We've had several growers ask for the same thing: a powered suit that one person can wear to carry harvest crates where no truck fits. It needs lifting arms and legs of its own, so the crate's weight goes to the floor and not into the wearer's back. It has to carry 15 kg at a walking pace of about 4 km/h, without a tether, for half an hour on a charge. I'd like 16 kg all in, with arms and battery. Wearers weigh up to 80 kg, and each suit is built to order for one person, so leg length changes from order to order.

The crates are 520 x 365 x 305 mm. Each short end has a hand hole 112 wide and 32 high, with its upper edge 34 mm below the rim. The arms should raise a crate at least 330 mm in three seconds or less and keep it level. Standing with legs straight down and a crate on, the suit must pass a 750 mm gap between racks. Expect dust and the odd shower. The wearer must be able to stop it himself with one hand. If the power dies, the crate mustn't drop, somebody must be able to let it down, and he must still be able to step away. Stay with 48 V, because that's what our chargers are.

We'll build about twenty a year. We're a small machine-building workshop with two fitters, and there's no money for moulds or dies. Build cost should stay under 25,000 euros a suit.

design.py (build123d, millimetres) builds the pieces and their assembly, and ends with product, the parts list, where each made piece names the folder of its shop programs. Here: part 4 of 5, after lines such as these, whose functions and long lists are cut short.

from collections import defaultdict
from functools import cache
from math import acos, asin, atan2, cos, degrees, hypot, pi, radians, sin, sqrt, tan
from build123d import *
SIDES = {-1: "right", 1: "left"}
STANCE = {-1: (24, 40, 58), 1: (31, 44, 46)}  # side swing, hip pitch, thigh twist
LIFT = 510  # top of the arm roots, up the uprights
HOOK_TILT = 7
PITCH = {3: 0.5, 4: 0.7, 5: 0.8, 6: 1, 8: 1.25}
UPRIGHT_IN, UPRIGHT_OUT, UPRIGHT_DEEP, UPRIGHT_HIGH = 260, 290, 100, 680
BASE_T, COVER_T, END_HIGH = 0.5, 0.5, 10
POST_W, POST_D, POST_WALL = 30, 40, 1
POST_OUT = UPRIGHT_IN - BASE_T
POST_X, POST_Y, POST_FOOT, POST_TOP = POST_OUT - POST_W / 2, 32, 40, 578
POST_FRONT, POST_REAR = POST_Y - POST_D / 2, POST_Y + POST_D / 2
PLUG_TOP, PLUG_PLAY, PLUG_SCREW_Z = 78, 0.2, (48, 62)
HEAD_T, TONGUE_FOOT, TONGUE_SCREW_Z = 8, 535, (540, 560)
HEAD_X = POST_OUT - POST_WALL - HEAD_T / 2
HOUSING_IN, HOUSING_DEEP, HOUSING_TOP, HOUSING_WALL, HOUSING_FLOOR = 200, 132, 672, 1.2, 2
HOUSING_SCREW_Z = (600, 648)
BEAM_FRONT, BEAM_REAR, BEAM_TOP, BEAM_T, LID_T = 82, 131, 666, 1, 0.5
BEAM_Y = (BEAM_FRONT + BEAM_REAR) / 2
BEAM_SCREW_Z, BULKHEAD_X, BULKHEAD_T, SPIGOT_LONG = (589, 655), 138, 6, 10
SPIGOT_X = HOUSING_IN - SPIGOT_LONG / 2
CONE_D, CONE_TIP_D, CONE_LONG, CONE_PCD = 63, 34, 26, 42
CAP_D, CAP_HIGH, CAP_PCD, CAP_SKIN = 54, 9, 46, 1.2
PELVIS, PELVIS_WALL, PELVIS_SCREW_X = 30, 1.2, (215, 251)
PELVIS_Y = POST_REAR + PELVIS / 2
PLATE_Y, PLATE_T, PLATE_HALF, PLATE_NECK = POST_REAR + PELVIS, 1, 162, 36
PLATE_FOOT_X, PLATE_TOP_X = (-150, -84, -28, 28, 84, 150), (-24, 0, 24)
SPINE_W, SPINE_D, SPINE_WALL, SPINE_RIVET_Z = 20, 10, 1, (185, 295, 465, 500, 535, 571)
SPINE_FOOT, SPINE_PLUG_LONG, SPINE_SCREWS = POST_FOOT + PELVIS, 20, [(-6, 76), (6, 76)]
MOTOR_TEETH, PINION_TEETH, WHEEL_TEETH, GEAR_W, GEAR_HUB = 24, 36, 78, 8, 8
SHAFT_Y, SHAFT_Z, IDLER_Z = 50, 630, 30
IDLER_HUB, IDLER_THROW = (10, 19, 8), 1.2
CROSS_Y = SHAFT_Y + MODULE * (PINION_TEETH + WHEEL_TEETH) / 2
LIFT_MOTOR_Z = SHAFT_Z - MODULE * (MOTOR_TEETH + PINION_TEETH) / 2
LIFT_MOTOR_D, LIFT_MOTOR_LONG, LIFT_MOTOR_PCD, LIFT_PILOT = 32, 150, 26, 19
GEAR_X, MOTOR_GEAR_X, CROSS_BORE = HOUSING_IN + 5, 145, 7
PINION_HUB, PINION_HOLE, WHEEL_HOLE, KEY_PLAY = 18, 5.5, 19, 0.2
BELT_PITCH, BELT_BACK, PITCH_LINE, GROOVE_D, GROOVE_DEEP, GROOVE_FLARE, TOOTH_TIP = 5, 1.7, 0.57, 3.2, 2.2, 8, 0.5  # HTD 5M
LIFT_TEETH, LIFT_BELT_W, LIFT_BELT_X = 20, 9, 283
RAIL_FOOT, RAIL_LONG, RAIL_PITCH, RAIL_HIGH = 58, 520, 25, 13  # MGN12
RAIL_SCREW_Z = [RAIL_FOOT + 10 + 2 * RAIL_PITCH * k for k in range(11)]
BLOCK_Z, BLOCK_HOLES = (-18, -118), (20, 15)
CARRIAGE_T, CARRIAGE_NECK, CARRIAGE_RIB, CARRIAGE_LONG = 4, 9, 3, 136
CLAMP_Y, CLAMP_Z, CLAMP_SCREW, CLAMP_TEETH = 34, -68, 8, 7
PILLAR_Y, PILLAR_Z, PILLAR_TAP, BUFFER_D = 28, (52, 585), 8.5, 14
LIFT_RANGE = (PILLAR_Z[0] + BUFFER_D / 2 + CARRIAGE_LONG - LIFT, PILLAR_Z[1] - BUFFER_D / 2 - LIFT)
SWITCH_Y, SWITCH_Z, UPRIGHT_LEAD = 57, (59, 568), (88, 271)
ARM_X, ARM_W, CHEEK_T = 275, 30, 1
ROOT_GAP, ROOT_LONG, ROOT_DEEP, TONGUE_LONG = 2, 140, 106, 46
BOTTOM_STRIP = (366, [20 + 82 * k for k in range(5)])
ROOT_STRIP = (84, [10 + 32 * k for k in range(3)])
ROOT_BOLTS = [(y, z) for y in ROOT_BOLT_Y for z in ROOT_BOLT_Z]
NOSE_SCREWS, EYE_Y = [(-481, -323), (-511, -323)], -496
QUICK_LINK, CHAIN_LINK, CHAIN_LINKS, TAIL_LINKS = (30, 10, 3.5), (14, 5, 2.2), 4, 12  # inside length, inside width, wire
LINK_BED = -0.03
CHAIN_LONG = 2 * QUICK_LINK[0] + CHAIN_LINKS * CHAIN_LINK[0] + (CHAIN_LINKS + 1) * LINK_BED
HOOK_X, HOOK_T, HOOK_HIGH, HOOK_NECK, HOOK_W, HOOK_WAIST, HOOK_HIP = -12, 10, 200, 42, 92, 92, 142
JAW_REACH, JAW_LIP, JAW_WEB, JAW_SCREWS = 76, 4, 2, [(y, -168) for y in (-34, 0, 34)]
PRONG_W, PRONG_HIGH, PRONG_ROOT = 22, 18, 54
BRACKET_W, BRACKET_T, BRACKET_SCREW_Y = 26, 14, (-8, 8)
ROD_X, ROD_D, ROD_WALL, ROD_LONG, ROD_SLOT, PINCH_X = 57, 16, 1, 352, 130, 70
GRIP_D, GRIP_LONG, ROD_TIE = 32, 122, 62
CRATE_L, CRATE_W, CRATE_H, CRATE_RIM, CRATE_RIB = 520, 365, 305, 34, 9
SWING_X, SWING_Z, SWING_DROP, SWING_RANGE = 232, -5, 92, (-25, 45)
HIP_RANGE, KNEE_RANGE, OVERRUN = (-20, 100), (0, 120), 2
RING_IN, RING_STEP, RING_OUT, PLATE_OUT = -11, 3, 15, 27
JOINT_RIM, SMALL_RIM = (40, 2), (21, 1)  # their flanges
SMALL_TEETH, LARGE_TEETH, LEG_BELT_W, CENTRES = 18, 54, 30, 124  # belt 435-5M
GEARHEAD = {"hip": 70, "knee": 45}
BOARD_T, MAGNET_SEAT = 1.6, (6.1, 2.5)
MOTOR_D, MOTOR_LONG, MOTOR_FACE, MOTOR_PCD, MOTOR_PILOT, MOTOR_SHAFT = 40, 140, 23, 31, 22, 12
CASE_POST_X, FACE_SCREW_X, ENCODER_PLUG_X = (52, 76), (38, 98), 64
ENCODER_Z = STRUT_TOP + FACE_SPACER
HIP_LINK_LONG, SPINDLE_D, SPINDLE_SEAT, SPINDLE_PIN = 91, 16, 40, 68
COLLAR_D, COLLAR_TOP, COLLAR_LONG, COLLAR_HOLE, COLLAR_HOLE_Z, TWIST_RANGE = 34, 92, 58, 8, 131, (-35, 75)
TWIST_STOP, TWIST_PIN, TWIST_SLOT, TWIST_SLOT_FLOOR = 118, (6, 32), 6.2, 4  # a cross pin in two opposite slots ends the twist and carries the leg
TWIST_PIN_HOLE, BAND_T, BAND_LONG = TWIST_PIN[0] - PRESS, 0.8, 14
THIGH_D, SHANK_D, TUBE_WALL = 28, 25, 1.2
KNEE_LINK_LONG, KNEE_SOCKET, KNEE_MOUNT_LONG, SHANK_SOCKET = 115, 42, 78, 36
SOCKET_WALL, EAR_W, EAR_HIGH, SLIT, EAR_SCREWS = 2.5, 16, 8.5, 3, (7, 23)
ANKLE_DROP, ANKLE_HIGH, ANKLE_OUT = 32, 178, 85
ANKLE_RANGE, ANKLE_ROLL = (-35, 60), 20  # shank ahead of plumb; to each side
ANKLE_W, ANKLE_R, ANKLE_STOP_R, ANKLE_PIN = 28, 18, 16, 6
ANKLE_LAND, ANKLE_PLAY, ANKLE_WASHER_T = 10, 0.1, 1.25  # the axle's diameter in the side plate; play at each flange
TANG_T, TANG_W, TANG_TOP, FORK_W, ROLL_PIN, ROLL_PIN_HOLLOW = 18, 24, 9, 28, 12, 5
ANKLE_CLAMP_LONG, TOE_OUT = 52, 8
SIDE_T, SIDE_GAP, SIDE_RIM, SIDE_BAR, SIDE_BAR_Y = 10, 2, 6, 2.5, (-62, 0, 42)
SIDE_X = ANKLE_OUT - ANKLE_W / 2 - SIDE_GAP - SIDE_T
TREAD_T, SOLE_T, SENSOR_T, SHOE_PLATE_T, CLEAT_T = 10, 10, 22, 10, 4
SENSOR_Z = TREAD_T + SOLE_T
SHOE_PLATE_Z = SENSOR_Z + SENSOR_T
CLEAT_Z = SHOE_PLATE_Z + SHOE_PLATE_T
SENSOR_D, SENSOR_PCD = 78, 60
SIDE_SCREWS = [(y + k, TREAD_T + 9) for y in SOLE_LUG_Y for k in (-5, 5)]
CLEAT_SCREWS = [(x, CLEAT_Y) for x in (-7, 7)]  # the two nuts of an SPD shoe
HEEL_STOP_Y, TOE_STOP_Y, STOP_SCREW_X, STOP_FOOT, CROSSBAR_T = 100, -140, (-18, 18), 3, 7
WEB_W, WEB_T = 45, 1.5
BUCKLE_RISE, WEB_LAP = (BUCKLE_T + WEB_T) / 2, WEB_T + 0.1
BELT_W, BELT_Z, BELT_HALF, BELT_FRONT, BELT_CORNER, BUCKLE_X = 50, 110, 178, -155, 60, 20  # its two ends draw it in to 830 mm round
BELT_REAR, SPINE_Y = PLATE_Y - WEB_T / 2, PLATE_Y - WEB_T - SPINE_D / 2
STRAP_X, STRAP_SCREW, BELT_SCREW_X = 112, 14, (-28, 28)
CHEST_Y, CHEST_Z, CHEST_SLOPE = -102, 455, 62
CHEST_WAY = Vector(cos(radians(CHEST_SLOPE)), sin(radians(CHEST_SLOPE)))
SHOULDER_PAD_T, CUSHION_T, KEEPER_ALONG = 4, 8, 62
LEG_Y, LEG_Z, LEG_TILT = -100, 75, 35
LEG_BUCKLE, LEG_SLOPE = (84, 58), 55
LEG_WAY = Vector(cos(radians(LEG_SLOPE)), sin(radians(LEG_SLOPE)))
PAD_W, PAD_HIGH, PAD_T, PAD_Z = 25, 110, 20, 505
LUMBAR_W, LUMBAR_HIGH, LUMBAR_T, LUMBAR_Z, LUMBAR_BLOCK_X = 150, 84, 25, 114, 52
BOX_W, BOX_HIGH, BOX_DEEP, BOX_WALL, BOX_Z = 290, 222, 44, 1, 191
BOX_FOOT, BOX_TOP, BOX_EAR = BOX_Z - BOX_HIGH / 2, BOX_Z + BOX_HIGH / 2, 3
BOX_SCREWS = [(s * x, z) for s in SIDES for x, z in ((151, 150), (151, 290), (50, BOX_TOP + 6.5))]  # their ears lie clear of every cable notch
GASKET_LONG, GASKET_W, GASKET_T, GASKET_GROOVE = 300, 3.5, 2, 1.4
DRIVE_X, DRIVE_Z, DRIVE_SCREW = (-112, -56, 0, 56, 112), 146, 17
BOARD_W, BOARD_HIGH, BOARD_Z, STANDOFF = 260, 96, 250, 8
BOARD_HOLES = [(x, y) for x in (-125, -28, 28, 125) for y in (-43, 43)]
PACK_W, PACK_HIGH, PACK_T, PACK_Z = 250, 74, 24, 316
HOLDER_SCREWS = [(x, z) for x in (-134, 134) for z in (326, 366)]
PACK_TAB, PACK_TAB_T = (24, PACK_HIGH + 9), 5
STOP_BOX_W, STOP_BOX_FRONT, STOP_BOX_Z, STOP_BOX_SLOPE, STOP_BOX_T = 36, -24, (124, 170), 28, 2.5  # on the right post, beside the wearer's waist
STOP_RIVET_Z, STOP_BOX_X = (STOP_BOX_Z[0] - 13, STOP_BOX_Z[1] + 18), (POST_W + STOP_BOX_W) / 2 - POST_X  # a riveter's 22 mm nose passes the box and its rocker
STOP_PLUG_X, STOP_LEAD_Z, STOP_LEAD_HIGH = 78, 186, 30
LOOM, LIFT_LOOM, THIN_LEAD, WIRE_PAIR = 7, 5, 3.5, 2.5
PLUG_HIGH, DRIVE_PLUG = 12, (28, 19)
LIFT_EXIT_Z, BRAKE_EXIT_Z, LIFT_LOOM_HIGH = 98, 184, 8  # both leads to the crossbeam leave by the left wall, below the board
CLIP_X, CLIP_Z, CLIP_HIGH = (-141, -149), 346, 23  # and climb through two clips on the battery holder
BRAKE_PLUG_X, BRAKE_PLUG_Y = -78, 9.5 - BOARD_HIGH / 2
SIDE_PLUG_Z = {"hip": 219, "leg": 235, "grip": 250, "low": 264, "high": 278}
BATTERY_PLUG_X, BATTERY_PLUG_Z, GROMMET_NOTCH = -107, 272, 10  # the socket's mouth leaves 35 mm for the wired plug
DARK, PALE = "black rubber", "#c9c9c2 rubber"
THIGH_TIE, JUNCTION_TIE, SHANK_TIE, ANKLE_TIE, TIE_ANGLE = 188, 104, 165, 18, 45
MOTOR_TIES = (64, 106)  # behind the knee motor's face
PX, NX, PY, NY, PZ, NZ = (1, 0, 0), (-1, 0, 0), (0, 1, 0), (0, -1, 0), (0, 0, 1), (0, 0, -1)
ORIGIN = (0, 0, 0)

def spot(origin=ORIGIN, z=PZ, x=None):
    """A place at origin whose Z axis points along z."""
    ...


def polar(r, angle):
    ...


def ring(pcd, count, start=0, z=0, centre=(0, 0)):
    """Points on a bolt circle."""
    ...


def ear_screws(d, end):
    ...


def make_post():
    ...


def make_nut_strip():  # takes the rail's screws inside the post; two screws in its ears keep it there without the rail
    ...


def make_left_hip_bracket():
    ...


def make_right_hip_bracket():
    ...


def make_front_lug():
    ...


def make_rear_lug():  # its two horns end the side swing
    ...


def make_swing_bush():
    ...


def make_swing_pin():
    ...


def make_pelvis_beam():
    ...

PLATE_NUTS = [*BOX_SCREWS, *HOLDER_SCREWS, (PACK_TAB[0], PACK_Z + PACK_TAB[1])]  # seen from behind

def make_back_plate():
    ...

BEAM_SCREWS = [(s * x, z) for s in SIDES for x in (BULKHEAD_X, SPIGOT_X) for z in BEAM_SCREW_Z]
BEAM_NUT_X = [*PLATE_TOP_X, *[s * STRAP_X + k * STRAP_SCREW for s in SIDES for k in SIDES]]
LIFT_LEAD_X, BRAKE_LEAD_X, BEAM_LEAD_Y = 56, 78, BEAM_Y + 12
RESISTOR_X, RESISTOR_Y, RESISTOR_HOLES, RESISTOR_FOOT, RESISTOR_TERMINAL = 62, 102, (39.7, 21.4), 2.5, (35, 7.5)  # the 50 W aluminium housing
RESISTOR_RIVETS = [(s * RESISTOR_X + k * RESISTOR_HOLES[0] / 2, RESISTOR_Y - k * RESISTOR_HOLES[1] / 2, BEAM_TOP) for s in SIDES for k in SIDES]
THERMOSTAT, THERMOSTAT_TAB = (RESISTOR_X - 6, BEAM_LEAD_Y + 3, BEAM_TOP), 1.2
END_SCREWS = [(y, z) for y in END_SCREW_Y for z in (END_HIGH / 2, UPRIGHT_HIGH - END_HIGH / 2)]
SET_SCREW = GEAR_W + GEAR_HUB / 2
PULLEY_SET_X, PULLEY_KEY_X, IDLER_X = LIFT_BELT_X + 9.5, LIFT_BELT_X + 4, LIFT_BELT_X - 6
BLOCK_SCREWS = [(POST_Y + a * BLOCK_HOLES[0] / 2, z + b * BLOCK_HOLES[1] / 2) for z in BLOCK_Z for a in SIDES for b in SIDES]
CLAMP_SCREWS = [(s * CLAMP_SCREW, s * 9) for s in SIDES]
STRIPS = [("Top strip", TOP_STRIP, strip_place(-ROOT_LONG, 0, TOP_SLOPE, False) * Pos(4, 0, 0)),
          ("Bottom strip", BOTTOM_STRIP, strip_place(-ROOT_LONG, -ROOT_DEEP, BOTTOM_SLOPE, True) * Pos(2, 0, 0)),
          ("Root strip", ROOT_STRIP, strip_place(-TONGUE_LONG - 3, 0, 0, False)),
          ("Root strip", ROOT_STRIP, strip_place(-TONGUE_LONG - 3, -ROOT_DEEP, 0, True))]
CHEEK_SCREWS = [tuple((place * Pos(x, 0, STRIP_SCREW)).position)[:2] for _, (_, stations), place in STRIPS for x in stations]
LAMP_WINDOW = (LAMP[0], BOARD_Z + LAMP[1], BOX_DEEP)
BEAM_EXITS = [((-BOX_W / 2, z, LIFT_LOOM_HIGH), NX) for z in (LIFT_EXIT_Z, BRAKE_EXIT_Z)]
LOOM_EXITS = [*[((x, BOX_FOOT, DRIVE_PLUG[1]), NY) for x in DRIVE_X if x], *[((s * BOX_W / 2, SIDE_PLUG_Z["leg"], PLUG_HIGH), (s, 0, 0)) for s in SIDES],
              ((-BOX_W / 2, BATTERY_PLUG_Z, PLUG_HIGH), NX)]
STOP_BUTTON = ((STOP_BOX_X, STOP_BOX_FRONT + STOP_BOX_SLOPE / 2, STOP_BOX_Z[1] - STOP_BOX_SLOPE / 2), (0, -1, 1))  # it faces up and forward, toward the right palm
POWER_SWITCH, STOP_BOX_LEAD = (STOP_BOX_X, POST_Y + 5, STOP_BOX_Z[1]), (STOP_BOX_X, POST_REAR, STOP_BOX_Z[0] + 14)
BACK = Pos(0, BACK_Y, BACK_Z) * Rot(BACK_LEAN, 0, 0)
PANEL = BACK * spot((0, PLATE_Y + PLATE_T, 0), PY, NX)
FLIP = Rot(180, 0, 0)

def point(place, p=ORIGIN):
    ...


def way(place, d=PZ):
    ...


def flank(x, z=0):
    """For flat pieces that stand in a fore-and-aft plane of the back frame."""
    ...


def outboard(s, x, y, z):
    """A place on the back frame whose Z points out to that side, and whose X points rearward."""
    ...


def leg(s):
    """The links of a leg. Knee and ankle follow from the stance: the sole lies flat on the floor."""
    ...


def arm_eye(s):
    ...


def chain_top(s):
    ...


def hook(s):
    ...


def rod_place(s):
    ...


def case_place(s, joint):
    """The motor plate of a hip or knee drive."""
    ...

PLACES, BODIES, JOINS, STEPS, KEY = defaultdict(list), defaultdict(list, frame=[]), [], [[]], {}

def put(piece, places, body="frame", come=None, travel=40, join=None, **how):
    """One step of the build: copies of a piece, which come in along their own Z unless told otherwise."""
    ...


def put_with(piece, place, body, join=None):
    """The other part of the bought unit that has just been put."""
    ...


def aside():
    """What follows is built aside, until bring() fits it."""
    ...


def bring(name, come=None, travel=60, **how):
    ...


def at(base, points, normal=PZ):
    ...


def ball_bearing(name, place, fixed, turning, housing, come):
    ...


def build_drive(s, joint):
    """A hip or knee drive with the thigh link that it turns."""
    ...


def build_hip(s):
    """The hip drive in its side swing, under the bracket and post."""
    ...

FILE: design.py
def build_head():
    """The crossbeam with the lift motor, the cross shaft and both corner housings."""
    aft, right = way(BACK, PY), way(BACK, NX)
    beam = put("Crossbeam", BACK)
    put("Clinch nut", at(BACK, [(x, BEAM_Y, POST_TOP + BEAM_T) for x in BEAM_NUT_X]), join=(beam, "press"), path=[way(BACK, (0, 0, 8)), way(BACK, (0, 40, 0))])
    put("Beam grommet", [BACK * Pos(x, BEAM_LEAD_Y, POST_TOP) for x in (LIFT_LEAD_X, BRAKE_LEAD_X)], come=way(BACK, NZ), travel=10, join=(beam, "snap"))
    for s, rivets in zip(SIDES, (RESISTOR_RIVETS[:2], RESISTOR_RIVETS[2:])):
        resistor = put("Brake resistor", BACK * Pos(s * RESISTOR_X, RESISTOR_Y, BEAM_TOP - BEAM_T) * FLIP, come=aft, travel=60)
        put("Box rivet", at(BACK, rivets), join=(resistor, "stake"))
    thermostat = put("Thermostat", BACK * Pos(*THERMOSTAT) * FLIP * Pos(0, 0, BEAM_T), come=aft, join=(beam, "glue"))  # bedded in heat-conducting adhesive
    put("Plate rivet", BACK * Pos(*THERMOSTAT), join=(thermostat, "stake"))

    def bulkhead(s):
        wall = put("Bulkhead", flank(s * BULKHEAD_X))
        ball_bearing("Small bearing", outboard(1, s * BULKHEAD_X + BULKHEAD_T / 2 + SMALL_RIM[1], CROSS_Y, SHAFT_Z) * FLIP, "frame", "cross shaft", wall, way(BACK, PX))

    aside()
    bulkhead(-1)
    motor = outboard(-1, BULKHEAD_X - BULKHEAD_T / 2, CROSS_Y, LIFT_MOTOR_Z)
    mesh = Rot(0, 0, 180 / MOTOR_TEETH)
    KEY["lift motor"] = [put("Lift gearmotor", motor, come=way(BACK, PX)), put_with("Lift motor shaft", motor * mesh, "lift motor")]
    put("Cap screw M3x10", at(motor, ring(LIFT_MOTOR_PCD, 4, 45, BULKHEAD_T)))
    gear = outboard(-1, MOTOR_GEAR_X, CROSS_Y, LIFT_MOTOR_Z) * mesh
    KEY["motor gear"] = put("Motor gear", gear, "lift motor")
    put("Set screw", gear * spot((0, 8, SET_SCREW), PY), "lift motor")
    bring("lift motor", aft)
    aside()
    bulkhead(1)
    bring("left bulkhead", aft)
    put("Button screw M3x6", at(BACK, [(x, BEAM_FRONT, z) for x, z in BEAM_SCREWS if abs(x) == BULKHEAD_X], NY))

    def pinion(s, x):
        place = outboard(s, x, CROSS_Y, SHAFT_Z)
        name = put("Pinion", place, "cross shaft", travel=90)
        put("Pinion pin", place * spot((-PINION_HUB / 2, 0, SET_SCREW), PX), "cross shaft", travel=60, join=(KEY["cross shaft"], "press"))
        return name

    for s in (1, -1):
        side, out = SIDES[s], way(BACK, (s, 0, 0))
        turning = f"{side} lift pulley"
        if s < 0:
            KEY["cross shaft"] = put("Cross shaft", outboard(1, 0, CROSS_Y, SHAFT_Z), "cross shaft", right, 440)
            KEY["middle pinion"] = pinion(-1, MOTOR_GEAR_X)
        aside()
        housing = put(f"{side.title()} corner housing", BACK)
        for y, body in ((SHAFT_Y, turning), (CROSS_Y, "cross shaft")):
            ball_bearing("Small bearing", outboard(s, HOUSING_IN + HOUSING_FLOOR + 1, y, SHAFT_Z) * FLIP, "frame", body, housing, out)
        bring(f"{side} corner", out)
        put("Button screw M3x6", at(BACK, [(s * SPIGOT_X, BEAM_FRONT, z) for z in BEAM_SCREW_Z], NY))
        put("Cone", BACK * spot((s * HOUSING_IN, SHAFT_Y, SHAFT_Z), (-s, 0, 0), NY))
        put("Tapping screw", at(outboard(s, HOUSING_IN + HOUSING_FLOOR, SHAFT_Y, SHAFT_Z), ring(CONE_PCD, 3, 60)), travel=70)
    for s, side in SIDES.items():
        out, turning = way(BACK, (s, 0, 0)), f"{side} lift pulley"
        KEY[s, "pinion"] = pinion(s, GEAR_X)
        aside()
        shaft = outboard(s, 0, SHAFT_Y, SHAFT_Z) * Rot(0, 0, 180 / WHEEL_TEETH)
        axle = put("Pulley shaft", shaft, turning)
        KEY[s, "wheel"] = put("Gear wheel", shaft * Pos(0, 0, GEAR_X), turning, way(shaft, NZ))
        put("Wheel pin", shaft * spot((-12, 0, GEAR_X + SET_SCREW), PX), turning, travel=60, join=(axle, "press"))
        bring(f"{side} pulley shaft", out, 70)
        aside()
        plate = put("Head plate", flank(s * HEAD_X))
        ball_bearing("Small bearing", outboard(s, HEAD_X - HEAD_T / 2 - 1, SHAFT_Y, SHAFT_Z), "frame", turning, plate, way(shaft, NZ))
        bring(f"{side} head plate", out)
        put("Button screw M3x6", at(BACK, [(s * HEAD_X, 0, z) for z in HOUSING_SCREW_Z], NY))
        put("Button screw M3x6", BACK * spot((s * HEAD_X, HOUSING_DEEP, SHAFT_Z), PY))
    put("Beam lid", BACK * spot((0, BEAM_REAR, 0), PY, NX))
    put("Button screw M3x6", at(BACK, [(x, BEAM_REAR + LID_T, z) for x, z in BEAM_SCREWS], PY))


def build_arm(s):
    body, mid = f"{SIDES[s]} arm", flank(s * ARM_X, LIFT)
    face = lambda k, points: at(mid, [(*p, k * ARM_W / 2) for p in points], (0, 0, k))
    put("Arm cheek", mid * Pos(0, 0, -s * (ARM_W - CHEEK_T) / 2), body)
    out = way(mid, (0, 0, s))
    for name, _, place in STRIPS:
        put(name, mid * place, body, out)
    put("Nose block", mid, body, out)
    KEY[s, "carriage"] = put("Carriage", mid, body, out)
    put("Arm cheek", mid * Pos(0, 0, s * (ARM_W - CHEEK_T) / 2), body, out)
    for k in SIDES:
        put("Button screw M3x6", face(k, CHEEK_SCREWS), body)
        put("Button screw M4x8", face(k, NOSE_SCREWS), body)
        put("Button screw M3x8", face(k, ROOT_BOLTS), body)
    KEY[s, "arm eye"] = put("Eye bolt", arm_eye(s), body)


def build_upright(s):
    """Rail, belt, arm and cover on one post."""
    side, out = SIDES[s], way(BACK, (s, 0, 0))
    arm = f"{side} arm"
    aside()
    base = put(f"{side.title()} upright base", BACK)
    ends = BACK * Pos(s * (UPRIGHT_IN + UPRIGHT_OUT - COVER_T) / 2, UPRIGHT_DEEP / 2, 0)
    put("Upright end", [ends * Pos(0, 0, END_HIGH / 2), ends * Pos(0, 0, UPRIGHT_HIGH - END_HIGH / 2) * FLIP], come=out)
    put("Tapping screw", [outboard(s, POST_OUT, y, z) * FLIP for y, z in END_SCREWS])
    if s < 0:
        put("End switch", [outboard(s, UPRIGHT_IN, SWITCH_Y, z) * Rot(0, 0, 90) for z in SWITCH_Z])
        put("Button screw M3x6", [outboard(s, POST_OUT, SWITCH_Y, z + k * 6) * FLIP for z in SWITCH_Z for k in SIDES])
        put("Upright grommet", outboard(s, POST_OUT, *UPRIGHT_LEAD), come=way(BACK, PX), travel=10, join=(base, "snap"))
    bring(f"{side} upright base", out, 50)
    put("Rail", BACK * spot((s * UPRIGHT_IN, POST_Y, RAIL_FOOT), (s, 0, 0), PZ))
    put_with("Rail block", [BACK * spot((s * UPRIGHT_IN, POST_Y, LIFT + z), (s, 0, 0), PZ) for z in BLOCK_Z], arm)
    put("Cap screw M3x10", [outboard(s, UPRIGHT_IN + 3.5, POST_Y, z) for z in RAIL_SCREW_Z])
    KEY[s, "buffers"] = []
    for z in PILLAR_Z:
        stop = put("Stop pillar", outboard(s, UPRIGHT_IN, PILLAR_Y, z))
        KEY[s, "buffers"].append(put("Buffer", outboard(s, UPRIGHT_IN + 8.2, PILLAR_Y, z), join=(stop, "press")))
    idler = outboard(s, 0, SHAFT_Y, IDLER_Z)
    put("Idler spacer", idler * Pos(0, 0, UPRIGHT_IN))
    lower = put("Idler", idler * Pos(0, 0, LIFT_BELT_X), f"{side} idler")
    put_with("Idler hub", idler * Pos(0, 0, IDLER_X), "frame")
    put("Wide washer M5", washer := idler * Pos(IDLER_THROW, 0, IDLER_X + IDLER_HUB[2]))
    put("Button screw M5x35", washer * Pos(0, 0, 1.2))
    shaft = outboard(s, 0, SHAFT_Y, SHAFT_Z) * Rot(0, 0, 180 / WHEEL_TEETH)
    put("Pulley key", shaft * Pos(0, 0, PULLEY_KEY_X), f"{side} lift pulley", way(shaft, PX), 10)
    upper = KEY[s, "lift pulley"] = put("Lift pulley", shaft * Pos(0, 0, LIFT_BELT_X), f"{side} lift pulley")
    put("Set screw", shaft * spot((0, 9, PULLEY_SET_X), PY), f"{side} lift pulley")
    belt = put("Lift belt", BACK * spot((s * LIFT_BELT_X, SHAFT_Y, IDLER_Z), PX, PZ), in_place="wound")  # endless: goes on with the idler while the eccentric is slack
    KEY[s, "lift belt"] = {"between": [lower, upper], "belt": belt}
    aside()
    build_arm(s)
    bring(arm, out)
    put("Spring washer M3", washers := [outboard(s, ARM_X + CARRIAGE_T / 2, y, LIFT + z) for y, z in BLOCK_SCREWS], arm)
    put("Button screw M3x8", [place * Pos(0, 0, 0.8) for place in washers], arm)
    clamp = outboard(s, ARM_X + CARRIAGE_T / 2, CLAMP_Y, LIFT + CLAMP_Z)
    KEY[s, "clamp"] = put("Belt clamp", clamp, arm)
    put("Cap screw M3x12", at(clamp, [(x, y, 8) for x, y in CLAMP_SCREWS]), arm)
    aside()
    put(f"{side.title()} upright cover", BACK)
    cap = BACK * spot((s * UPRIGHT_OUT, SHAFT_Y, SHAFT_Z), (s, 0, 0), PZ)
    put("Shaft cap", cap)
    put("Button screw M3x5", at(cap, ring(CAP_PCD, 3, 0, -COVER_T), NZ))
    bring(f"{side} upright cover", out)
    put("Tapping screw", [outboard(s, UPRIGHT_OUT, y, z) for y, z in END_SCREWS])
    put("Button screw M3x6", [outboard(s, UPRIGHT_OUT, PILLAR_Y, z) for z in PILLAR_Z])


def build_foot(s):
    side, links = SIDES[s], leg(s)
    body, foot = f"{side} foot", links["foot"]
    put("Shoe plate", foot * Pos(0, 0, SHOE_PLATE_Z), body)
    put("Force sensor", foot * Pos(0, 0, SENSOR_Z), body, NZ)
    put("Countersunk screw M5x16", at(foot, ring(SENSOR_PCD, 4, 45, CLEAT_Z)), body)
    sole = put(f"{side.title()} sole plate", foot, body, NZ)
    put("Countersunk screw M5x16", at(foot, ring(SENSOR_PCD, 4, 45, TREAD_T), NZ), body)
    put("Tread", foot, body, NZ, join=(sole, "glue"))
    for name, y in (("Heel stop", HEEL_STOP_Y), ("Toe stop", TOE_STOP_Y)):
        put(name, foot * Pos(0, y, CLEAT_Z), body)
        put("Button screw M4x10", at(foot, [(x, y, CLEAT_Z + STOP_FOOT) for x in STOP_SCREW_X]), body, travel=70)
    put("Cleat block", foot * Pos(0, 0, CLEAT_Z), body, travel=70)
    put("Shoe", foot * Pos(0, 0, CLEAT_Z + CLEAT_T + 4), body, travel=70)
    put("Button screw M5x16", at(foot, [(x, y, CLEAT_Z - CROSSBAR_T) for x, y in CLEAT_SCREWS], NZ), body, travel=70)
    out = way(foot, (s, 0, 0))
    KEY[s, "side plate"] = put("Side plate", foot * spot((s * (SIDE_X + SIDE_T / 2), 0, 0), PX, PY), body, out)
    put("Cap screw M4x16", at(foot, [(s * (SIDE_X + SIDE_T), y, z) for y, z in SIDE_SCREWS], (s, 0, 0)), body)
    axle = foot * spot((s * ANKLE_OUT, 0, ANKLE_HIGH), (s, 0, 0), PY)
    put("Ankle axle", axle, body)
    put("Washer M8", washer := axle * Pos(0, 0, SIDE_X - ANKLE_OUT) * FLIP, body)
    put("Lock nut M8", washer * Pos(0, 0, 1.6), body)
    aside()
    ankle = links["ankle"]
    block = KEY[s, "ankle block"] = put("Ankle block", ankle * spot(ORIGIN, (s, 0, 0), (0, s, 0)), f"{side} ankle")
    for k in SIDES:
        put("Ankle bush", ankle * spot((k * ANKLE_W / 2, 0, 0), (-k, 0, 0)), f"{side} ankle", way(ankle, (k, 0, 0)), join=(block, "press"))
        put("Roll bush", ankle * spot((0, k * (TANG_T / 2 + 1), ANKLE_DROP), (0, -k, 0)), f"{side} ankle", way(ankle, (0, k, 0)), join=(block, "press"))
    KEY[s, "ankle pin"] = put("Ankle stop pin", ankle * spot((-s * (ANKLE_W / 2 - 15), 0, -ANKLE_STOP_R), (-s, 0, 0)), f"{side} ankle", join=(block, "press"))
    bring(f"{side} ankle", out)
    put("Wide washer M4", washer := axle * Pos(0, 0, ANKLE_W / 2 + ANKLE_PLAY), body)
    put("Button screw M4x8", washer * Pos(0, 0, ANKLE_WASHER_T), body)


def build_leg(s):
    """Thigh, knee, shank and foot under the hip."""
    side, links = SIDES[s], leg(s)
    upper, thigh, shank, out = f"{side} upper thigh", f"{side} thigh", f"{side} shank", (s, 0, 0)
    axis = links["upper"] * spot(ORIGIN, NZ, (-s, 0, 0))
    spindle = put("Twist spindle", axis, upper, travel=50, join=(KEY[s, "hip link"], "press"))
    put("Spindle pin", axis * spot((-THIGH_D / 2, 0, SPINDLE_PIN), PX), upper, join=(spindle, "press"))
    aside()
    sleeve = links["thigh"] * Rot(0, 0, -s * sum(TWIST_RANGE) / 2) * spot(ORIGIN, NZ, (-s, 0, 0))
    tube = KEY[s, "thigh tube"] = put("Thigh tube", sleeve, thigh)
    put("Twist bush", sleeve * Pos(0, 0, COLLAR_TOP + COLLAR_LONG - 15), thigh, way(sleeve, NZ), 70, join=(tube, "press"))
    put("Twist flange bush", sleeve * Pos(0, 0, COLLAR_TOP - 1), thigh, way(sleeve, NZ), join=(tube, "press"))
    bring(f"{side} thigh tube", way(axis), 70)
    KEY[s, "twist pin"] = put("Twist stop pin", axis * spot((-TWIST_PIN[1] / 2, 0, TWIST_STOP), PX), upper, join=(spindle, "press"))
    put("Twist band", sleeve * Pos(0, 0, TWIST_STOP - BAND_LONG / 2), thigh, travel=160, join=(tube, "glue"))
    aside()
    housing, link = build_drive(s, "knee")
    bring(f"{side} knee", way(axis), 50)
    JOINS.append([link, tube, "clamp"])
    put("Cap screw M4x16", at(links["knee"] * spot(ORIGIN, out, PZ), ear_screws(THIGH_D, KNEE_LINK_LONG), PY), thigh)
    tube = put("Shank tube", links["shank"] * FLIP, shank, travel=50, join=(housing, "clamp"))
    put("Cap screw M4x16", at(links["shank"] * spot(ORIGIN, out, NZ), ear_screws(SHANK_D, KNEE_MOUNT_LONG), PY), shank)
    fork = links["fork"] * spot(ORIGIN, NY, PZ)
    KEY[s, "fork"] = put("Ankle clamp", fork, shank, way(fork, NX), 50, join=(tube, "clamp"))
    put("Cap screw M4x16", at(fork, ear_screws(SHANK_D, ANKLE_CLAMP_LONG), PY), shank)
    aside()
    build_foot(s)
    bring(f"{side} foot", way(fork, NX), 30)
    put("Roll pin", fork * Pos(0, 0, FORK_W / 2), shank)
    put("Roll clip", fork * FLIP * Pos(0, 0, FORK_W / 2 + 0.15) * Rot(0, 0, 90), shank, way(fork, PY))
    put("Ankle tie", links["fork"] * spot((0, 0, ANKLE_TIE), (0, 0, s), (-s, 0, 0)), shank, join=(KEY[s, "fork"], "tie"), in_place="tied")
    put("Thigh tie", links["thigh"] * spot((0, 0, -THIGH_TIE), PZ, (*polar(-s, s * TIE_ANGLE), 0)), thigh, join=(KEY[s, "thigh tube"], "tie"), in_place="tied")
    put("Motor tie", [case_place(s, "knee") * Pos(CENTRES, 0, MOTOR_FACE - z) * Rot(0, 0, 180) for z in MOTOR_TIES], shank, join=(KEY[s, "knee", "motor"][0], "tie"), in_place="tied")
    junction = put("Sensor junction", links["shank"] * spot((0, SHANK_D / 2 + 6, -JUNCTION_TIE), NZ), shank, way(links["shank"], PY))
    JOINS.append([put("Junction tie", links["shank"] * spot((0, 0, -JUNCTION_TIE), PZ, PY), shank, join=(tube, "tie"), in_place="tied"), junction, "tie"])
    put("Shank tie", links["shank"] * spot((0, 0, -SHANK_TIE), PZ, PY), shank, join=(tube, "tie"), in_place="tied")


def build_hook(s):
    """A hook with its guide rod and grip."""
    base, body = hook(s), f"{SIDES[s]} hook"
    put("Hook plate", plate := base * spot((HOOK_X, 0, 0), NX, NY), body)
    put("Hook jaw", base * Pos(HOOK_X, 0, 0), body, way(base, PX))
    put("Button screw M4x10", at(base, [(HOOK_X + JAW_WEB, y, z) for y, z in JAW_SCREWS], PX), body, travel=90)
    bracket = put("Rod bracket", base, body, way(base, PX), 90)
    put("Countersunk screw M4x20", at(plate, [(y, -BRACKET_T / 2, HOOK_T) for y in BRACKET_SCREW_Y]), body)
    put("Eye bolt", base, body)
    foot = rod_place(s)
    rod = put("Guide rod", foot, body, join=(bracket, "clamp"))
    put("Cap screw M4x30", base * spot((PINCH_X, s * BRACKET_W / 2, -BRACKET_T / 2), (0, s, 0)), body)
    put("Nut M4", base * spot((PINCH_X, -s * BRACKET_W / 2, -BRACKET_T / 2), (0, -s, 0)), body)
    put("Rod tie", foot * Pos(0, 0, ROD_TIE), body, join=(rod, "tie"), in_place="tied")
    put("Grip", foot * Pos(0, 0, ROD_LONG - GRIP_LONG), body, travel=130, join=(rod, "press"))
    put("Thumb switch", foot * Pos(0, 0, ROD_LONG), body, join=(rod, "press"))


def build_chain(s):
    """The chain from an arm's eye to its hook, with the spare end that sets its length."""
    body, last, place = f"{SIDES[s]} chain", None, chain_top(s)
    for name, link in [("Quick link", QUICK_LINK), *[("Chain link", CHAIN_LINK)] * CHAIN_LINKS]:
        last = put(name, place, body, join=last and (last, "linked"), in_place="opened")
        place = place * Pos(0, 0, -link[0] - LINK_BED) * Rot(0, 0, 90)
    last = put("Quick link", place, body, join=(last, "linked"), in_place="opened")
    place = Pos(*point(place)) * Pos(0, (QUICK_LINK[1] + QUICK_LINK[2]) / 2, -QUICK_LINK[0] / 2)
    for k in range(TAIL_LINKS):
        hang = place * Rot({0: 62, 1: 38, 2: 28}.get(k, 0), 0, 0) * Pos(0, 0, 1.25 if k else 3.6)
        last = put("Chain link", hang * Rot(0, 0, 90 * k), body, join=(last, "linked"), in_place="opened")
        place = Pos(*point(hang, (0, 0, -CHAIN_LINK[0] - CHAIN_LINK[2] / 2)))


def build_back():
    """Back plate, electrics and battery."""
    plate = put("Back plate", BACK)
    put("Clinch nut", at(PANEL, [(x, z, -PLATE_T) for x, z in PLATE_NUTS], NZ), join=(plate, "press"))
    put("Clinch nut", at(PANEL, [(x, BELT_Z + s * STRAP_SCREW, 0) for x in BELT_SCREW_X for s in SIDES]), join=(plate, "press"))
    put("Board standoff", at(PANEL, [(x, BOARD_Z + z, -PLATE_T) for x, z in BOARD_HOLES]), come=way(PANEL, NZ), join=(plate, "press"))
    rivets = [(0, z) for z in SPINE_RIVET_Z]
    put("Spine washer", at(PANEL, [(x, z, -PLATE_T) for x, z in rivets + SPINE_SCREWS], NZ))  # they leave the waist belt its way behind the spine
    spine = KEY["spine"] = put("Spine", BACK * Pos(0, SPINE_Y, 0), come=way(BACK, NY))
    put("Spine plug", BACK * Pos(0, SPINE_Y + PLUG_PLAY / 2, 0), come=way(BACK, NZ), travel=60)
    put("Button screw M3x10", at(PANEL, [(x, z, 0) for x, z in SPINE_SCREWS]))
    put("Spine rivet", at(PANEL, [(x, z, 0) for x, z in rivets]), join=(spine, "stake"))
    put("Servo drive", [PANEL * Pos(x, DRIVE_Z, 0) for x in DRIVE_X])
    put("Button screw M3x6", at(PANEL, [(x + s * DRIVE_SCREW, DRIVE_Z, -PLATE_T) for x in DRIVE_X for s in SIDES], NZ))
    put("Main board", BOARD := PANEL * Pos(0, BOARD_Z, STANDOFF - PLATE_T))
    put("Button screw M3x6", at(BOARD, [(x, y, BOARD_T) for x, y in BOARD_HOLES]))
    aside()
    cover = put("Electronics cover", PANEL)
    put("Loom grommet", [PANEL * spot(*way_out) for way_out in LOOM_EXITS], come=way(PANEL, NZ), join=(cover, "press"))
    put("Side grommet", [PANEL * spot(*way_out) for way_out in BEAM_EXITS], come=way(PANEL, NZ), join=(cover, "press"))
    put("Cover gasket", PANEL * Pos(0, BOX_TOP + GASKET_W / 2, 0), come=way(PANEL, NZ), join=(cover, "glue"))
    put("Light pipe", PANEL * Pos(*LAMP_WINDOW) * Pos(0, 0, 1) * FLIP, come=way(PANEL), join=(cover, "glue"))  # the adhesive seals it
    bring("electronics cover", way(PANEL))
    put("Battery holder", PANEL)
    put("Button screw M3x6", at(PANEL, [(x, z, BOX_EAR) for x, z in BOX_SCREWS + HOLDER_SCREWS]), travel=70)
    put("Battery", PANEL * Pos(0, PACK_Z, 0), path=[way(PANEL, (0, 85, 0)), way(PANEL, (0, 0, 70))])
    put("Thumb screw", PANEL * Pos(0, PACK_Z, 0) * Pos(*PACK_TAB, PACK_TAB_T))
    put("Back pad", [BACK * spot((s * (PLATE_NECK - PAD_W / 2), PLATE_Y, PAD_Z), NY, PX) for s in SIDES], join=(plate, "glue"))

def build_stop_box():
    """The stop button and the power switch, on the right post."""
    aside()
    box = put("Stop box", BACK)
    put("Stop button", button := BACK * spot(*STOP_BUTTON))
    put("Stop button nut", button * Pos(0, 0, -STOP_BOX_T) * FLIP, path=[way(button, (0, 0, -19)), way(BACK, (0, 22, 6)), way(BACK, (-40, 0, 0))])
    put("Power switch", BACK * Pos(*POWER_SWITCH), join=(box, "snap"))
    put("Lead grommet", BACK * spot(STOP_BOX_LEAD, PY), travel=10, join=(box, "snap"))
    bring("stop box", way(BACK, PX), 20)
    put("Box rivet", at(BACK, [(POST_W / 2 - POST_X + STOP_BOX_T, POST_Y, z) for z in STOP_RIVET_Z], PX), join=(KEY[-1, "post"], "stake"))


def build_harness():
    """Each buckle adjusts: a strap's free end runs through its ladder lock. Belt and chest strap open."""
    def clamped(place):
        put("Strap clamp", place, travel=15)
        put("Button screw M3x8", at(place, [(s * STRAP_SCREW, 0, 2) for s in SIDES]), travel=15)

    put("Belt buckle", clasp := BACK * spot((BUCKLE_X, BELT_FRONT - BUCKLE_RISE, BELT_Z), NY, PX), travel=20)
    put_with("Belt tongue", clasp * Rot(0, 0, 180), "frame")
    belt = put("Waist belt", BACK * Pos(0, 0, BELT_Z), in_place="threaded")
    chest = BACK * spot((0, CHEST_Y, CHEST_Z), (0, -CHEST_WAY.Y, CHEST_WAY.X), (0, CHEST_WAY.X, CHEST_WAY.Y))
    across = chest * Pos(56, 0, -WEB_T) * Rot(0, 0, 90)
    put("Chest buckle", clasp := across * Pos(0, 0, BUCKLE_RISE), travel=20)
    put_with("Chest tongue", clasp * Rot(0, 0, 180), "frame")
    for s, x in zip(SIDES, BELT_SCREW_X):
        clamped(BACK * spot((x, PLATE_Y - WEB_T, BELT_Z), NY, PZ))
        put("Strap buckle", chest * Pos(0, -s * STRAP_X, BUCKLE_RISE) * Rot(0, 0, 180), travel=20)
        upper = put("Shoulder strap", flank(s * STRAP_X), in_place="threaded")
        clamped(BACK * spot((s * STRAP_X, BEAM_Y, POST_TOP - WEB_T), NZ, PX))
        put("Shoulder pad", flank(s * STRAP_X), come=way(BACK), join=(upper, "sew"))
        put("Shoulder cushion", flank(s * STRAP_X), come=way(BACK, (0, 0.5, -0.87)), travel=20, join=(upper, "glue"))
        lower = put("Body strap", flank(s * STRAP_X), in_place="threaded")
        put("Strap keeper", chest * Pos(-KEEPER_ALONG, -s * STRAP_X, 0), join=(lower, "sew"), in_place="threaded")  # each keeper is sewn to its strap's free end
        put("Belt keeper", BACK * spot((s * BELT_HALF, LEG_Y + WEB_W, BELT_Z), (s, 0, 0), PY), join=(belt, "sew"), in_place="threaded")
        put("Lumbar block", BACK * spot((s * LUMBAR_BLOCK_X, PLATE_Y - WEB_T, BELT_Z), NY, PX), join=(belt, "glue"))
        put("Chest strap", across * Rot(0, 0, 90 + 90 * s) * Rot(90, 0, 0), join=(upper, "sew"), in_place="threaded")
        side = BACK * Pos(s * (BELT_HALF + WEB_T), LEG_Y, 0)
        hanger = put("Leg hanger", side * spot(ORIGIN, (0, -s, 0), (s, 0, 0)), join=(belt, "sew"), in_place="threaded")
        loop = side * Pos(0, 0, LEG_Z) * Rot(0, -s * LEG_TILT, 0) * spot((-s * WEB_T, 0, -29), (0, 0, -s), NY)
        put("Leg buckle", loop * spot((*LEG_BUCKLE, 0), (LEG_WAY.Y, -LEG_WAY.X, 0), LEG_WAY) * Pos(0, 0, BUCKLE_RISE), travel=20)
        for name in ("Leg tab", "Leg strap"):
            put(name, loop, join=(hanger, "sew"), in_place="threaded")
    put("Lumbar pad", BACK * spot((0, SPINE_Y - SPINE_D / 2, LUMBAR_Z), NY, PX), join=(KEY["spine"], "glue"))


def crate_place():
    """The crate hangs by its rim on the lips of both hooks."""
    x, y, z = point(hook(1), (0, 0, JAW_LIP - HOOK_HIGH))
    return Pos(0, y, z - (x - CRATE_L / 2) * tan(radians(HOOK_TILT)) - CRATE_H + CRATE_RIM)


def build_suit():
    pelvis = put("Pelvis beam", BACK * Pos(0, PELVIS_Y, POST_FOOT + PELVIS / 2))
    for s, side in SIDES.items():
        aside()
        build_hip(s)
        bring(f"{side} hip", way(BACK, NY))
        put("Button screw M5x10", at(BACK, [(s * x, PELVIS_Y, POST_FOOT + PELVIS_WALL) for x in PELVIS_SCREW_X]), travel=50)
        put("Button screw M4x10", at(BACK, [(s * POST_X, POST_REAR + PELVIS_WALL, z) for z in PLUG_SCREW_Z], PY), travel=50)
    aside()
    build_head()
    bring("head", way(BACK))
    for y, normal in ((POST_FRONT, NY), (POST_REAR, PY)):
        put("Button screw M4x8", at(BACK, [(s * HEAD_X, y, z) for s in SIDES for z in TONGUE_SCREW_Z], normal))
    aside()
    build_back()
    bring("back", way(BACK, PY))
    put("Button screw M5x10", BACK * spot((0, SPINE_Y, SPINE_FOOT - PELVIS_WALL), NZ), travel=50)
    put("Plate rivet", at(PANEL, [(x, POST_FOOT + PELVIS / 2, 0) for x in PLATE_FOOT_X]), join=(pelvis, "stake"))
    build_stop_box()
    put("Button screw M3x6", at(BACK, [(x, BEAM_Y, POST_TOP - PLATE_T) for x in PLATE_TOP_X], NZ))
    for build in (build_upright, build_leg):
        for s in SIDES:
            build(s)
    build_harness()
    aside()
    put("Crate", crate_place(), "right hook")
    for s, side in SIDES.items():
        aside()
        build_hook(s)
        bring(f"{side} hook", path=[[0, 0, -PRONG_HIGH], [s * 80, 0, 0]])
    bring("hooks", NY, 150)
    for s in SIDES:
        build_chain(s)


def hinge(name, on, moves, place, axis, travel=None, now=0, **more):
    """travel is the joint's whole range from the straight leg, now its angle as drawn."""
    return {"name": name, "type": "hinge", "on": on, "moves": moves, "at": point(place), "axis": way(place, axis), **({"range": [round(end - now, 2) for end in travel]} if travel else {}), **more}


def mechanism():
    joints, stops, couples, drives = [], [], [], []
    for s, side in SIDES.items():
        links, (swing, pitch, twist) = leg(s), STANCE[s]
        hip, upper, thigh, shank, ankle, foot, arm = (f"{side} {name}" for name in ("hip", "upper thigh", "thigh", "shank", "ankle", "foot", "arm"))
        free = [(hinge(f"{side} hip swing", "frame", hip, links["hub"], (0, -s, 0), SWING_RANGE, swing), [KEY[s, "swing buffer"], KEY[s, "Rear lug"]]),
                (hinge(f"{side} thigh twist", upper, thigh, links["upper"] * Pos(0, 0, -TWIST_STOP), (0, 0, s), TWIST_RANGE, twist, holds_by="load"), [KEY[s, "thigh tube"], KEY[s, "twist pin"]]),
                (hinge(f"{side} ankle roll", shank, ankle, links["fork"], PY, (-ANKLE_ROLL, ANKLE_ROLL), links["roll"]), [KEY[s, "ankle block"], KEY[s, "fork"]]),
                (hinge(f"{side} ankle pitch", ankle, foot, links["ankle"], NX, ANKLE_RANGE, links["lean"], holds_by="load"), [KEY[s, "side plate"], KEY[s, "ankle pin"]])]
        for (joint, _), bend in zip(free, (40, 50, 50, 50)):
            joint["after"] = {f"{side} knee": bend}
        stops += [{"joint": joint["name"], "at": end, "between": pair} for joint, pair in free for end in joint["range"]]
        stops += [{"joint": f"{side} lift", "at": end, "between": [KEY[s, "carriage"], buffer]} for end, buffer in zip(LIFT_RANGE, KEY[s, "buffers"])]
        joints += [free[0][0], hinge(f"{side} hip pitch", hip, upper, links["hip"], NX, HIP_RANGE, pitch),
                   free[1][0], hinge(f"{side} knee", thigh, shank, links["knee"], PX, KNEE_RANGE, links["bend"]), free[2][0], free[3][0],
                   {"name": f"{side} lift", "type": "slide", "on": "frame", "moves": arm, "at": point(outboard(s, UPRIGHT_IN + 6, POST_Y, LIFT + CLAMP_Z)), "axis": way(BACK), "range": LIFT_RANGE},
                   {"name": f"{side} chain swing", "type": "ball", "on": arm, "moves": f"{side} chain", "at": point(chain_top(s)), "axis": PZ, "slack": True},
                   {"name": f"{side} hook swing", "type": "ball", "on": f"{side} chain", "moves": f"{side} hook", "at": point(chain_top(s), (0, 0, -CHAIN_LONG)), "axis": PZ, "slack": True, "holds_by": "hand"},
                   hinge(f"{side} lift pulley", "frame", f"{side} lift pulley", outboard(s, HEAD_X, SHAFT_Y, SHAFT_Z), (0, 0, s)),
                   hinge(f"{side} idler", "frame", f"{side} idler", outboard(s, LIFT_BELT_X, SHAFT_Y, IDLER_Z), (0, 0, s))]
        couples.append({"follows": f"{side} idler", "drive": f"{side} lift pulley", **KEY[s, "lift belt"]})
        for joint, name, carrier in (("hip", f"{side} hip pitch", hip), ("knee", f"{side} knee", shank)):
            motor = f"{side} {joint} motor"
            joints.append(hinge(motor, carrier, motor, case_place(s, joint) * Pos(CENTRES, 0, MOTOR_FACE), PZ))
            couples.append({"follows": motor, "drive": name, **KEY[s, joint, "belt"]})
            # 0.32 N m and 6,000 rpm at the motor, 75% efficient: 50 N m rated at the hip and 32 at the knee, for the 45 and 11 that suit and crate ask on two feet.
            # The drive limits the peak so that the wearer can overpower it; on one foot, or with the legs spread wide, he bears what passes it.
            ratio = GEARHEAD[joint] * LARGE_TEETH / SMALL_TEETH
            drives.append({"joint": name, "by": KEY[s, joint, "motor"], "rated": int(0.32 * ratio * 0.75), "peak": 50, "speed": int(6 * 6000 / ratio)})
    joints += [hinge("cross shaft", "frame", "cross shaft", outboard(1, HOUSING_IN, CROSS_Y, SHAFT_Z), PZ),
               hinge("lift motor", "frame", "lift motor", outboard(1, -BULKHEAD_X, CROSS_Y, LIFT_MOTOR_Z), PZ)]
    # Each clamp grips a straight run of its belt and is no wheel: the ratios are degrees a millimetre and millimetres a degree
    feed = -LIFT_TEETH * BELT_PITCH / 360
    couples += [{"follows": "right lift pulley", "drive": "right lift", "ratio": 1 / feed, "between": [KEY[-1, "lift pulley"], KEY[-1, "clamp"]], "belt": KEY[-1, "lift belt"]["belt"]},
                {"follows": "cross shaft", "drive": "right lift pulley", "ratio": -WHEEL_TEETH / PINION_TEETH, "between": [KEY[-1, "pinion"], KEY[-1, "wheel"]]},
                {"follows": "lift motor", "drive": "cross shaft", "ratio": -PINION_TEETH / MOTOR_TEETH, "between": [KEY["motor gear"], KEY["middle pinion"]]},
                {"follows": "left lift pulley", "drive": "cross shaft", "ratio": -PINION_TEETH / WHEEL_TEETH, "between": [KEY[1, "wheel"], KEY[1, "pinion"]]},
                {"follows": "left lift", "drive": "left lift pulley", "ratio": feed, "between": [KEY[1, "clamp"], KEY[1, "lift pulley"]], "belt": KEY[1, "lift belt"]["belt"]}]
    # 0.21 N m and 4,500 rpm at the motor, 52:1 to pulleys of 31.8 mm, 60% efficient, shared by both arms
    drives.append({"joint": "right lift", "by": KEY["lift motor"], "rated": 400, "peak": 600, "speed": 144, "brake": True})
    return {"joints": joints, "stops": stops, "couples": couples, "drives": drives}


# ================================================================ cables

def lead(d, finish, *stops):
    """A cable through (body, point, direction) stops; without a direction it runs fair between its neighbours."""
    spots = [Vector(p) for _, p, _ in stops]
    fair = lambda k: [round(v, 3) for v in ((spots[k] - spots[k - 1]).normalized() + (spots[k + 1] - spots[k]).normalized()).normalized()]
    return {"d": d, "finish": finish, "through": [[body, p, heading or fair(k)] for k, (body, p, heading) in enumerate(stops)]}


def stops_on(body, place, s=1):
    """Cable stops in a link's own frame, with x outward on side s."""
    return lambda x, y, z, to=None: (body, point(place, (s * x, y, z)), to and way(place, Vector(s * to[0], *to[1:]).normalized()))


def leg_cables(s):
    side, links = SIDES[s], leg(s)
    frame, panel = stops_on("frame", BACK, s), stops_on("frame", PANEL, -s)
    hip, upper, thigh, shank, foot = (stops_on(f"{side} {body}", links[body.split()[0]], s) for body in ("hip", "upper thigh", "thigh", "shank", "foot"))
    hip_case, knee_case, fork = stops_on(f"{side} hip", case_place(s, "hip")), stops_on(f"{side} shank", case_place(s, "knee")), stops_on(f"{side} shank", links["fork"], s)
    from_drive = lambda x: [panel(x, DRIVE_Z - DRIVE_PLUG[0], DRIVE_PLUG[1], NY), panel(x, BOX_FOOT - 6, DRIVE_PLUG[1], NY)]
    from_board = lambda name: [panel(x, SIDE_PLUG_Z[name], PLUG_HIGH, PX) for x in (BOARD_W / 2 - 1, BOX_W / 2 + 4)]
    to_encoder = lambda case: [case(ENCODER_PLUG_X, 0, z, PZ) for z in (RING_OUT - 4, ENCODER_Z - 6)]
    socket_x, socket_z = CENTRES - MOTOR_D / 2 - 6, MOTOR_FACE - 52
    tie = polar(-(THIGH_D + LOOM) / 2, TIE_ANGLE)
    behind = (SHANK_D + THIN_LEAD) / 2
    return [
        lead(LOOM, DARK, *from_drive(DRIVE_X[4]), frame(122, 78, 16), frame(165, 48, -14), hip(-52, 46, 48), hip_case(socket_x, 0, socket_z, PX)),
        lead(THIN_LEAD, DARK, *from_board("hip"), panel(170, 195, PLUG_HIGH, NY), panel(170, 60, PLUG_HIGH, NY), frame(186, 78, 8), frame(196, 66, -18), hip(-22, 62, 44), *to_encoder(hip_case)),
        lead(LOOM, DARK, *from_drive(DRIVE_X[3]), frame(72, 70, 14), frame(150, 14, 4), frame(184, -2, -16), hip(-52, -8, 40), upper(-52, -6, -40), thigh(-44, -14, -120),
             thigh(*tie, 3 - THIGH_TIE, NZ), thigh(*tie, -3 - THIGH_TIE, NZ), thigh(-68, -24, -258), shank(-28, -22, 40), knee_case(socket_x, 0, socket_z, (1, -s * 0.4, 0))),
        lead(THIN_LEAD, DARK, *[knee_case(CENTRES - (MOTOR_D + THIN_LEAD) / 2, 0, z, NZ) for z in (socket_z - 7, MOTOR_FACE - MOTOR_TIES[1] - 4)], knee_case(CENTRES - MOTOR_D / 2, 0, MOTOR_FACE - MOTOR_LONG + 8, (0.4, 0, -1))),
        lead(LOOM, DARK, *from_board("leg"), panel(188, 220, 38), panel(184, 150, 60), panel(184, 64, PLUG_HIGH, NY), frame(184, 66, 18), frame(186, 26, -10), hip(-40, 16, 40), upper(-48, 26, -40),
             thigh(-58, 24, -150), thigh(-46, 34, -240), thigh(-38, 34, -300), shank(-26, 32, -30), shank(0, SHANK_D / 2 + 7, 18 - JUNCTION_TIE, (0, -0.25, -1))),
        lead(THIN_LEAD, DARK, shank(-3, SHANK_D / 2 + 8, -18 - JUNCTION_TIE, NZ), shank(-17, 15, -34 - JUNCTION_TIE, (-1, -0.7, 0)), shank(-28, -8, -112), shank(-12, -54, -46), *to_encoder(knee_case)),
        lead(THIN_LEAD, PALE, shank(2, SHANK_D / 2 + 4, -18 - JUNCTION_TIE, NZ), shank(0, behind, 3 - SHANK_TIE, NZ), shank(0, behind, -3 - SHANK_TIE, NZ), shank(18, 6, -220), shank(12, -15, -275),
             shank(-12, -17, -318), *[fork(-SOCKET_WALL - behind, 0, ANKLE_TIE + z, NZ) for z in (10, -2)], foot(54, 38, ANKLE_HIGH + 16), foot(52, 62, 120), foot(51, 62, 52), foot(24, 72, 31),
             foot(0, SENSOR_D / 2 + 6, SENSOR_Z + 9, NY)),
    ]


def grip_cable(s):
    """From the board in a hanging loop to the arm, through it, and in a second loop into the guide rod."""
    side = SIDES[s]
    frame, panel, rod = stops_on("frame", BACK, s), stops_on("frame", PANEL, -s), stops_on(f"{side} hook", rod_place(s))
    arm, strip = stops_on(f"{side} arm", BACK * Pos(s * ARM_X, 0, LIFT), s), stops_on(f"{side} arm", flank(s * ARM_X, LIFT) * STRIPS[1][2])
    z, slot = SIDE_PLUG_Z["grip"], sum(BOTTOM_STRIP[1][-2:]) / 2
    entry = -TONGUE_LONG - 3 - sum(ROOT_STRIP[1][:2]) / 2
    return lead(THIN_LEAD, PALE, panel(BOARD_W / 2 - 1, z, PLUG_HIGH, PX), panel(196, z, PLUG_HIGH, PX), frame(222, 60, z), frame(224, 20, z - 10), frame(236, -24, z - 20),
                arm(0, entry, -ROOT_DEEP - 14, PZ), arm(0, entry, 4 - ROOT_DEEP, PZ), arm(0, entry - 24, 22 - ROOT_DEEP, NY), strip(20, 0, 14, PX), strip(slot - 40, 0, 13, PX),
                strip(slot, 0, 0, (1, 0, -1)), arm(0, -408, -340), arm(-8, -390, -420), rod(70, -s * 8, ROD_SLOT - 46), rod(ROD_D / 2, 0, ROD_SLOT - 2, (-1, 0, 1.2)),
                rod(0, 0, ROD_SLOT + 26, PZ), rod(0, 0, ROD_LONG - 26, PZ))


def back_cables():
    panel, right = stops_on("frame", PANEL), stops_on("frame", BACK, -1)
    low, high, edge = DRIVE_Z - DRIVE_PLUG[0], DRIVE_Z + DRIVE_PLUG[0], BOARD_Z - BOARD_HIGH / 2 + 1
    (hole_y, hole_z), socket_z, frame = UPRIGHT_LEAD, PACK_Z + PACK_HIGH - 8, stops_on("frame", BACK)
    way_out = lambda z: [panel(k - BOX_W / 2, z, LIFT_LOOM_HIGH, NX) for k in (40, -4)]
    way_up = lambda clip, x: [*[panel(clip, CLIP_Z + k, CLIP_HIGH, PY) for k in (-4, 44)], *[frame(x, BEAM_LEAD_Y, POST_TOP + k, PZ) for k in (-20, 2)]]
    terminal = lambda s, end, to: frame(s * (RESISTOR_X + end * RESISTOR_TERMINAL[0]), RESISTOR_Y, BEAM_TOP - BEAM_T - RESISTOR_TERMINAL[1], to)
    fork = frame(BRAKE_LEAD_X + 10, BEAM_LEAD_Y + 3, SHAFT_Z, (1, 0, 2))
    switches = [lead(WIRE_PAIR, DARK, *[panel(x, SIDE_PLUG_Z[name], PLUG_HIGH, PX) for x in (BOARD_W / 2 - 1, BOX_W / 2 + 16)], *[right(x, hole_y, hole_z + k * 1.5, PX) for x in (POST_OUT - 6, UPRIGHT_IN + 3)],
                     right(274, hole_y, hole_z + k * 16, (0, 0, k)), right(268, 82, z - k * 18, (0, 0, k)), right(268, SWITCH_Y + 7, z, NY)) for name, z, k in zip(("low", "high"), SWITCH_Z, SIDES)]
    return [
        lead(LOOM, DARK, panel(-PACK_W / 2 - 8, socket_z, PLUG_HIGH, NX), panel(-182, socket_z - 48, PLUG_HIGH, NY), *[panel(-x, BATTERY_PLUG_Z, PLUG_HIGH, PX) for x in (BOX_W / 2 + 4, -BATTERY_PLUG_X)]),
        *[lead(LIFT_LOOM, DARK, panel(x, edge, PLUG_HIGH, NY), panel(x, high, DRIVE_PLUG[1], NY)) for x in DRIVE_X],
        lead(LIFT_LOOM, DARK, panel(8, low, DRIVE_PLUG[1], NY), panel(-20, LIFT_EXIT_Z, LIFT_LOOM_HIGH, NX), *way_out(LIFT_EXIT_Z), panel(-160, LIFT_EXIT_Z + 26, 30, (0, 2, 1)), panel(-158, BOARD_Z, 38, PY),
             *way_up(CLIP_X[0], LIFT_LEAD_X), right(BULKHEAD_X - BULKHEAD_T / 2 - LIFT_MOTOR_LONG, CROSS_Y, LIFT_MOTOR_Z + 9, PX)),
        lead(LIFT_LOOM, DARK, panel(BRAKE_PLUG_X, edge, PLUG_HIGH, NY), *way_out(BRAKE_EXIT_Z), panel(-164, BRAKE_EXIT_Z + 20, 26, (0, 3, 1)), panel(-165, BOARD_Z + 30, 26, PY),
             *way_up(CLIP_X[1], BRAKE_LEAD_X), fork, terminal(1, 1, (-1, -2, 1))),
        lead(WIRE_PAIR, DARK, terminal(1, -1, NX), terminal(-1, -1, NX)),
        lead(WIRE_PAIR, DARK, fork, frame(RESISTOR_X, BEAM_LEAD_Y + 5, SHAFT_Z + 20, NX), frame(-RESISTOR_X - 20, BEAM_LEAD_Y + 5, SHAFT_Z + 24, NX), terminal(-1, 1, NY)),
        lead(WIRE_PAIR, DARK, fork, frame(THERMOSTAT[0] + 18, THERMOSTAT[1], BEAM_TOP - BEAM_T - 3, NX)),
        lead(THIN_LEAD, DARK, panel(STOP_PLUG_X, edge, PLUG_HIGH, NY), *[panel(x, STOP_LEAD_Z, STOP_LEAD_HIGH, PX) for x in (DRIVE_X[4] - 6, BOX_W / 2 + 30)],
             right(-STOP_BOX_X, 96, STOP_BOX_LEAD[2] + 16), *[right(-STOP_BOX_X, POST_REAR + y, STOP_BOX_LEAD[2], NY) for y in (6, -18)], stops_on("frame", BACK * spot(*STOP_BUTTON))(0, 0, -20, PZ)),
        lead(WIRE_PAIR, DARK, right(-STOP_BOX_X, POST_REAR - 4, STOP_BOX_LEAD[2], NY), stops_on("frame", BACK * Pos(*POWER_SWITCH))(0, 0, -17, PZ)),
        *switches,
    ]


# Rails: 48 V, 30 A from the battery, through the main board's 25 A fuse, two transistor switches in series and a 10 A fuse each, to the five servo drives (5 A, 15 A peak each).
#   All five draw 22 A at rated power; the controller shares out 25 A at most.
#   5 V, 0.5 A from the board's converter, behind the power switch, for the controller with its inertial sensor and sounder, the bus, the joint encoders, the sole sensors and the end switches.
# Brake resistors (4.4 ohm, 100 W together) and their thermal cut-out: the chopper, behind a 5 A fuse, by a four-core 5 mm lead into the crossbeam.
#   Over 57 V they burn what the motors give back and the pack won't take: 60 W and 3.7 A on the way downstairs.
# Hip and knee motors with their encoders: the four outer drives, by a 7 mm loom each (3 x 1.5 mm2 and shielded pairs).
# Lift motor, encoder and brake: the middle drive and its brake output, by the 5 mm loom into the crossbeam.
# Hip encoders: a 3.5 mm lead each from the board. Knee encoder and sole sensor: a 7 mm loom to the junction on each shank, then a 3.5 mm lead each.
# Thumb switches: the pale leads through the arms. End switches: two 2.5 mm leads into the right upright.
# Stop button and power switch: a six-core 3.5 mm lead. On a stop the controller sounds and hands the load over in 1.5 s; after 2 s each contact's own timer
#   opens one of the two switches, and one of them the drives' torque enable. The lift brake sets; its hand lever lets the crate down.
#   Without supply the motors work into the brake resistors: the wearer can step slowly, but hips and knees don't fold freely.
#   The sounder warns of a low pack at 42 V, with some minutes left to set the crate down.
def cables():
    return back_cables() + [cable for s in SIDES for cable in (*leg_cables(s), grip_cable(s))]


def tapped(points, normal, d, deep, pitch=None):
    return [{"male": False, "d": d, "pitch": pitch or PITCH[d], "from": list(p), "to": list(Vector(p) - Vector(normal) * deep)} for p in points]


def stud(d, long, pitch=None):
    return [{"male": True, "d": d, "pitch": pitch or PITCH[d], "from": [0, 0, 0], "to": [0, 0, -long]}]


STUD = stud(4, 8)
BAR, STRONG, SHEET, TUBE, STAINLESS = "aluminium 6061-T6", "aluminium 7075-T6", "aluminium 5052-H32", "aluminium 6063-T6", "stainless steel 303"
BRONZE, ACETAL, GEAR_STEEL, AXLE_STEEL = "phosphor bronze", "acetal (POM)", "case-hardening steel 16MnCr5", "alloy steel 42CrMo4"
BRIGHT, BLACK, RED, NYLON, WEBBING, RED_WEBBING = "aluminium", "#2b2b2e anodised aluminium", "#9c1c26 anodised aluminium", "black plastic", "black fabric", "#d8322a fabric"
TIE = "cable tie 3.6 x 150"
HIP_MOTOR, KNEE_MOTOR = (f"brushless servo motor 48 V 200 W, 40 mm, with {ratio}:1 gearhead for 600 N radial, encoder and thermistor" for ratio in GEARHEAD.values())
LIFT_MOTOR = "brushless servo motor 48 V 100 W, 32 mm, with 16:1 gearhead, encoder and spring-applied brake with hand release"

if __name__ == "__main__":
    build_suit()
    assembly = Compound(children=[
        *[place * make_post() for place in PLACES["Post"]],  # Post
        *[place * make_nut_strip() for place in PLACES["Nut strip"]],  # Nut strip
        *[place * make_left_hip_bracket() for place in PLACES["Left hip bracket"]],  # Left hip bracket
        *[place * make_right_hip_bracket() for place in PLACES["Right hip bracket"]],  # Right hip bracket
        *[place * make_front_lug() for place in PLACES["Front lug"]],  # Front lug
        *[place * make_rear_lug() for place in PLACES["Rear lug"]],  # Rear lug
        *[place * make_swing_bush() for place in PLACES["Swing bush"]],  # Swing bush
        *[place * make_swing_pin() for place in PLACES["Swing pin"]],  # Swing pin
        *[place * make_pelvis_beam() for place in PLACES["Pelvis beam"]],  # Pelvis beam
        *[place * make_back_plate() for place in PLACES["Back plate"]],  # Back plate
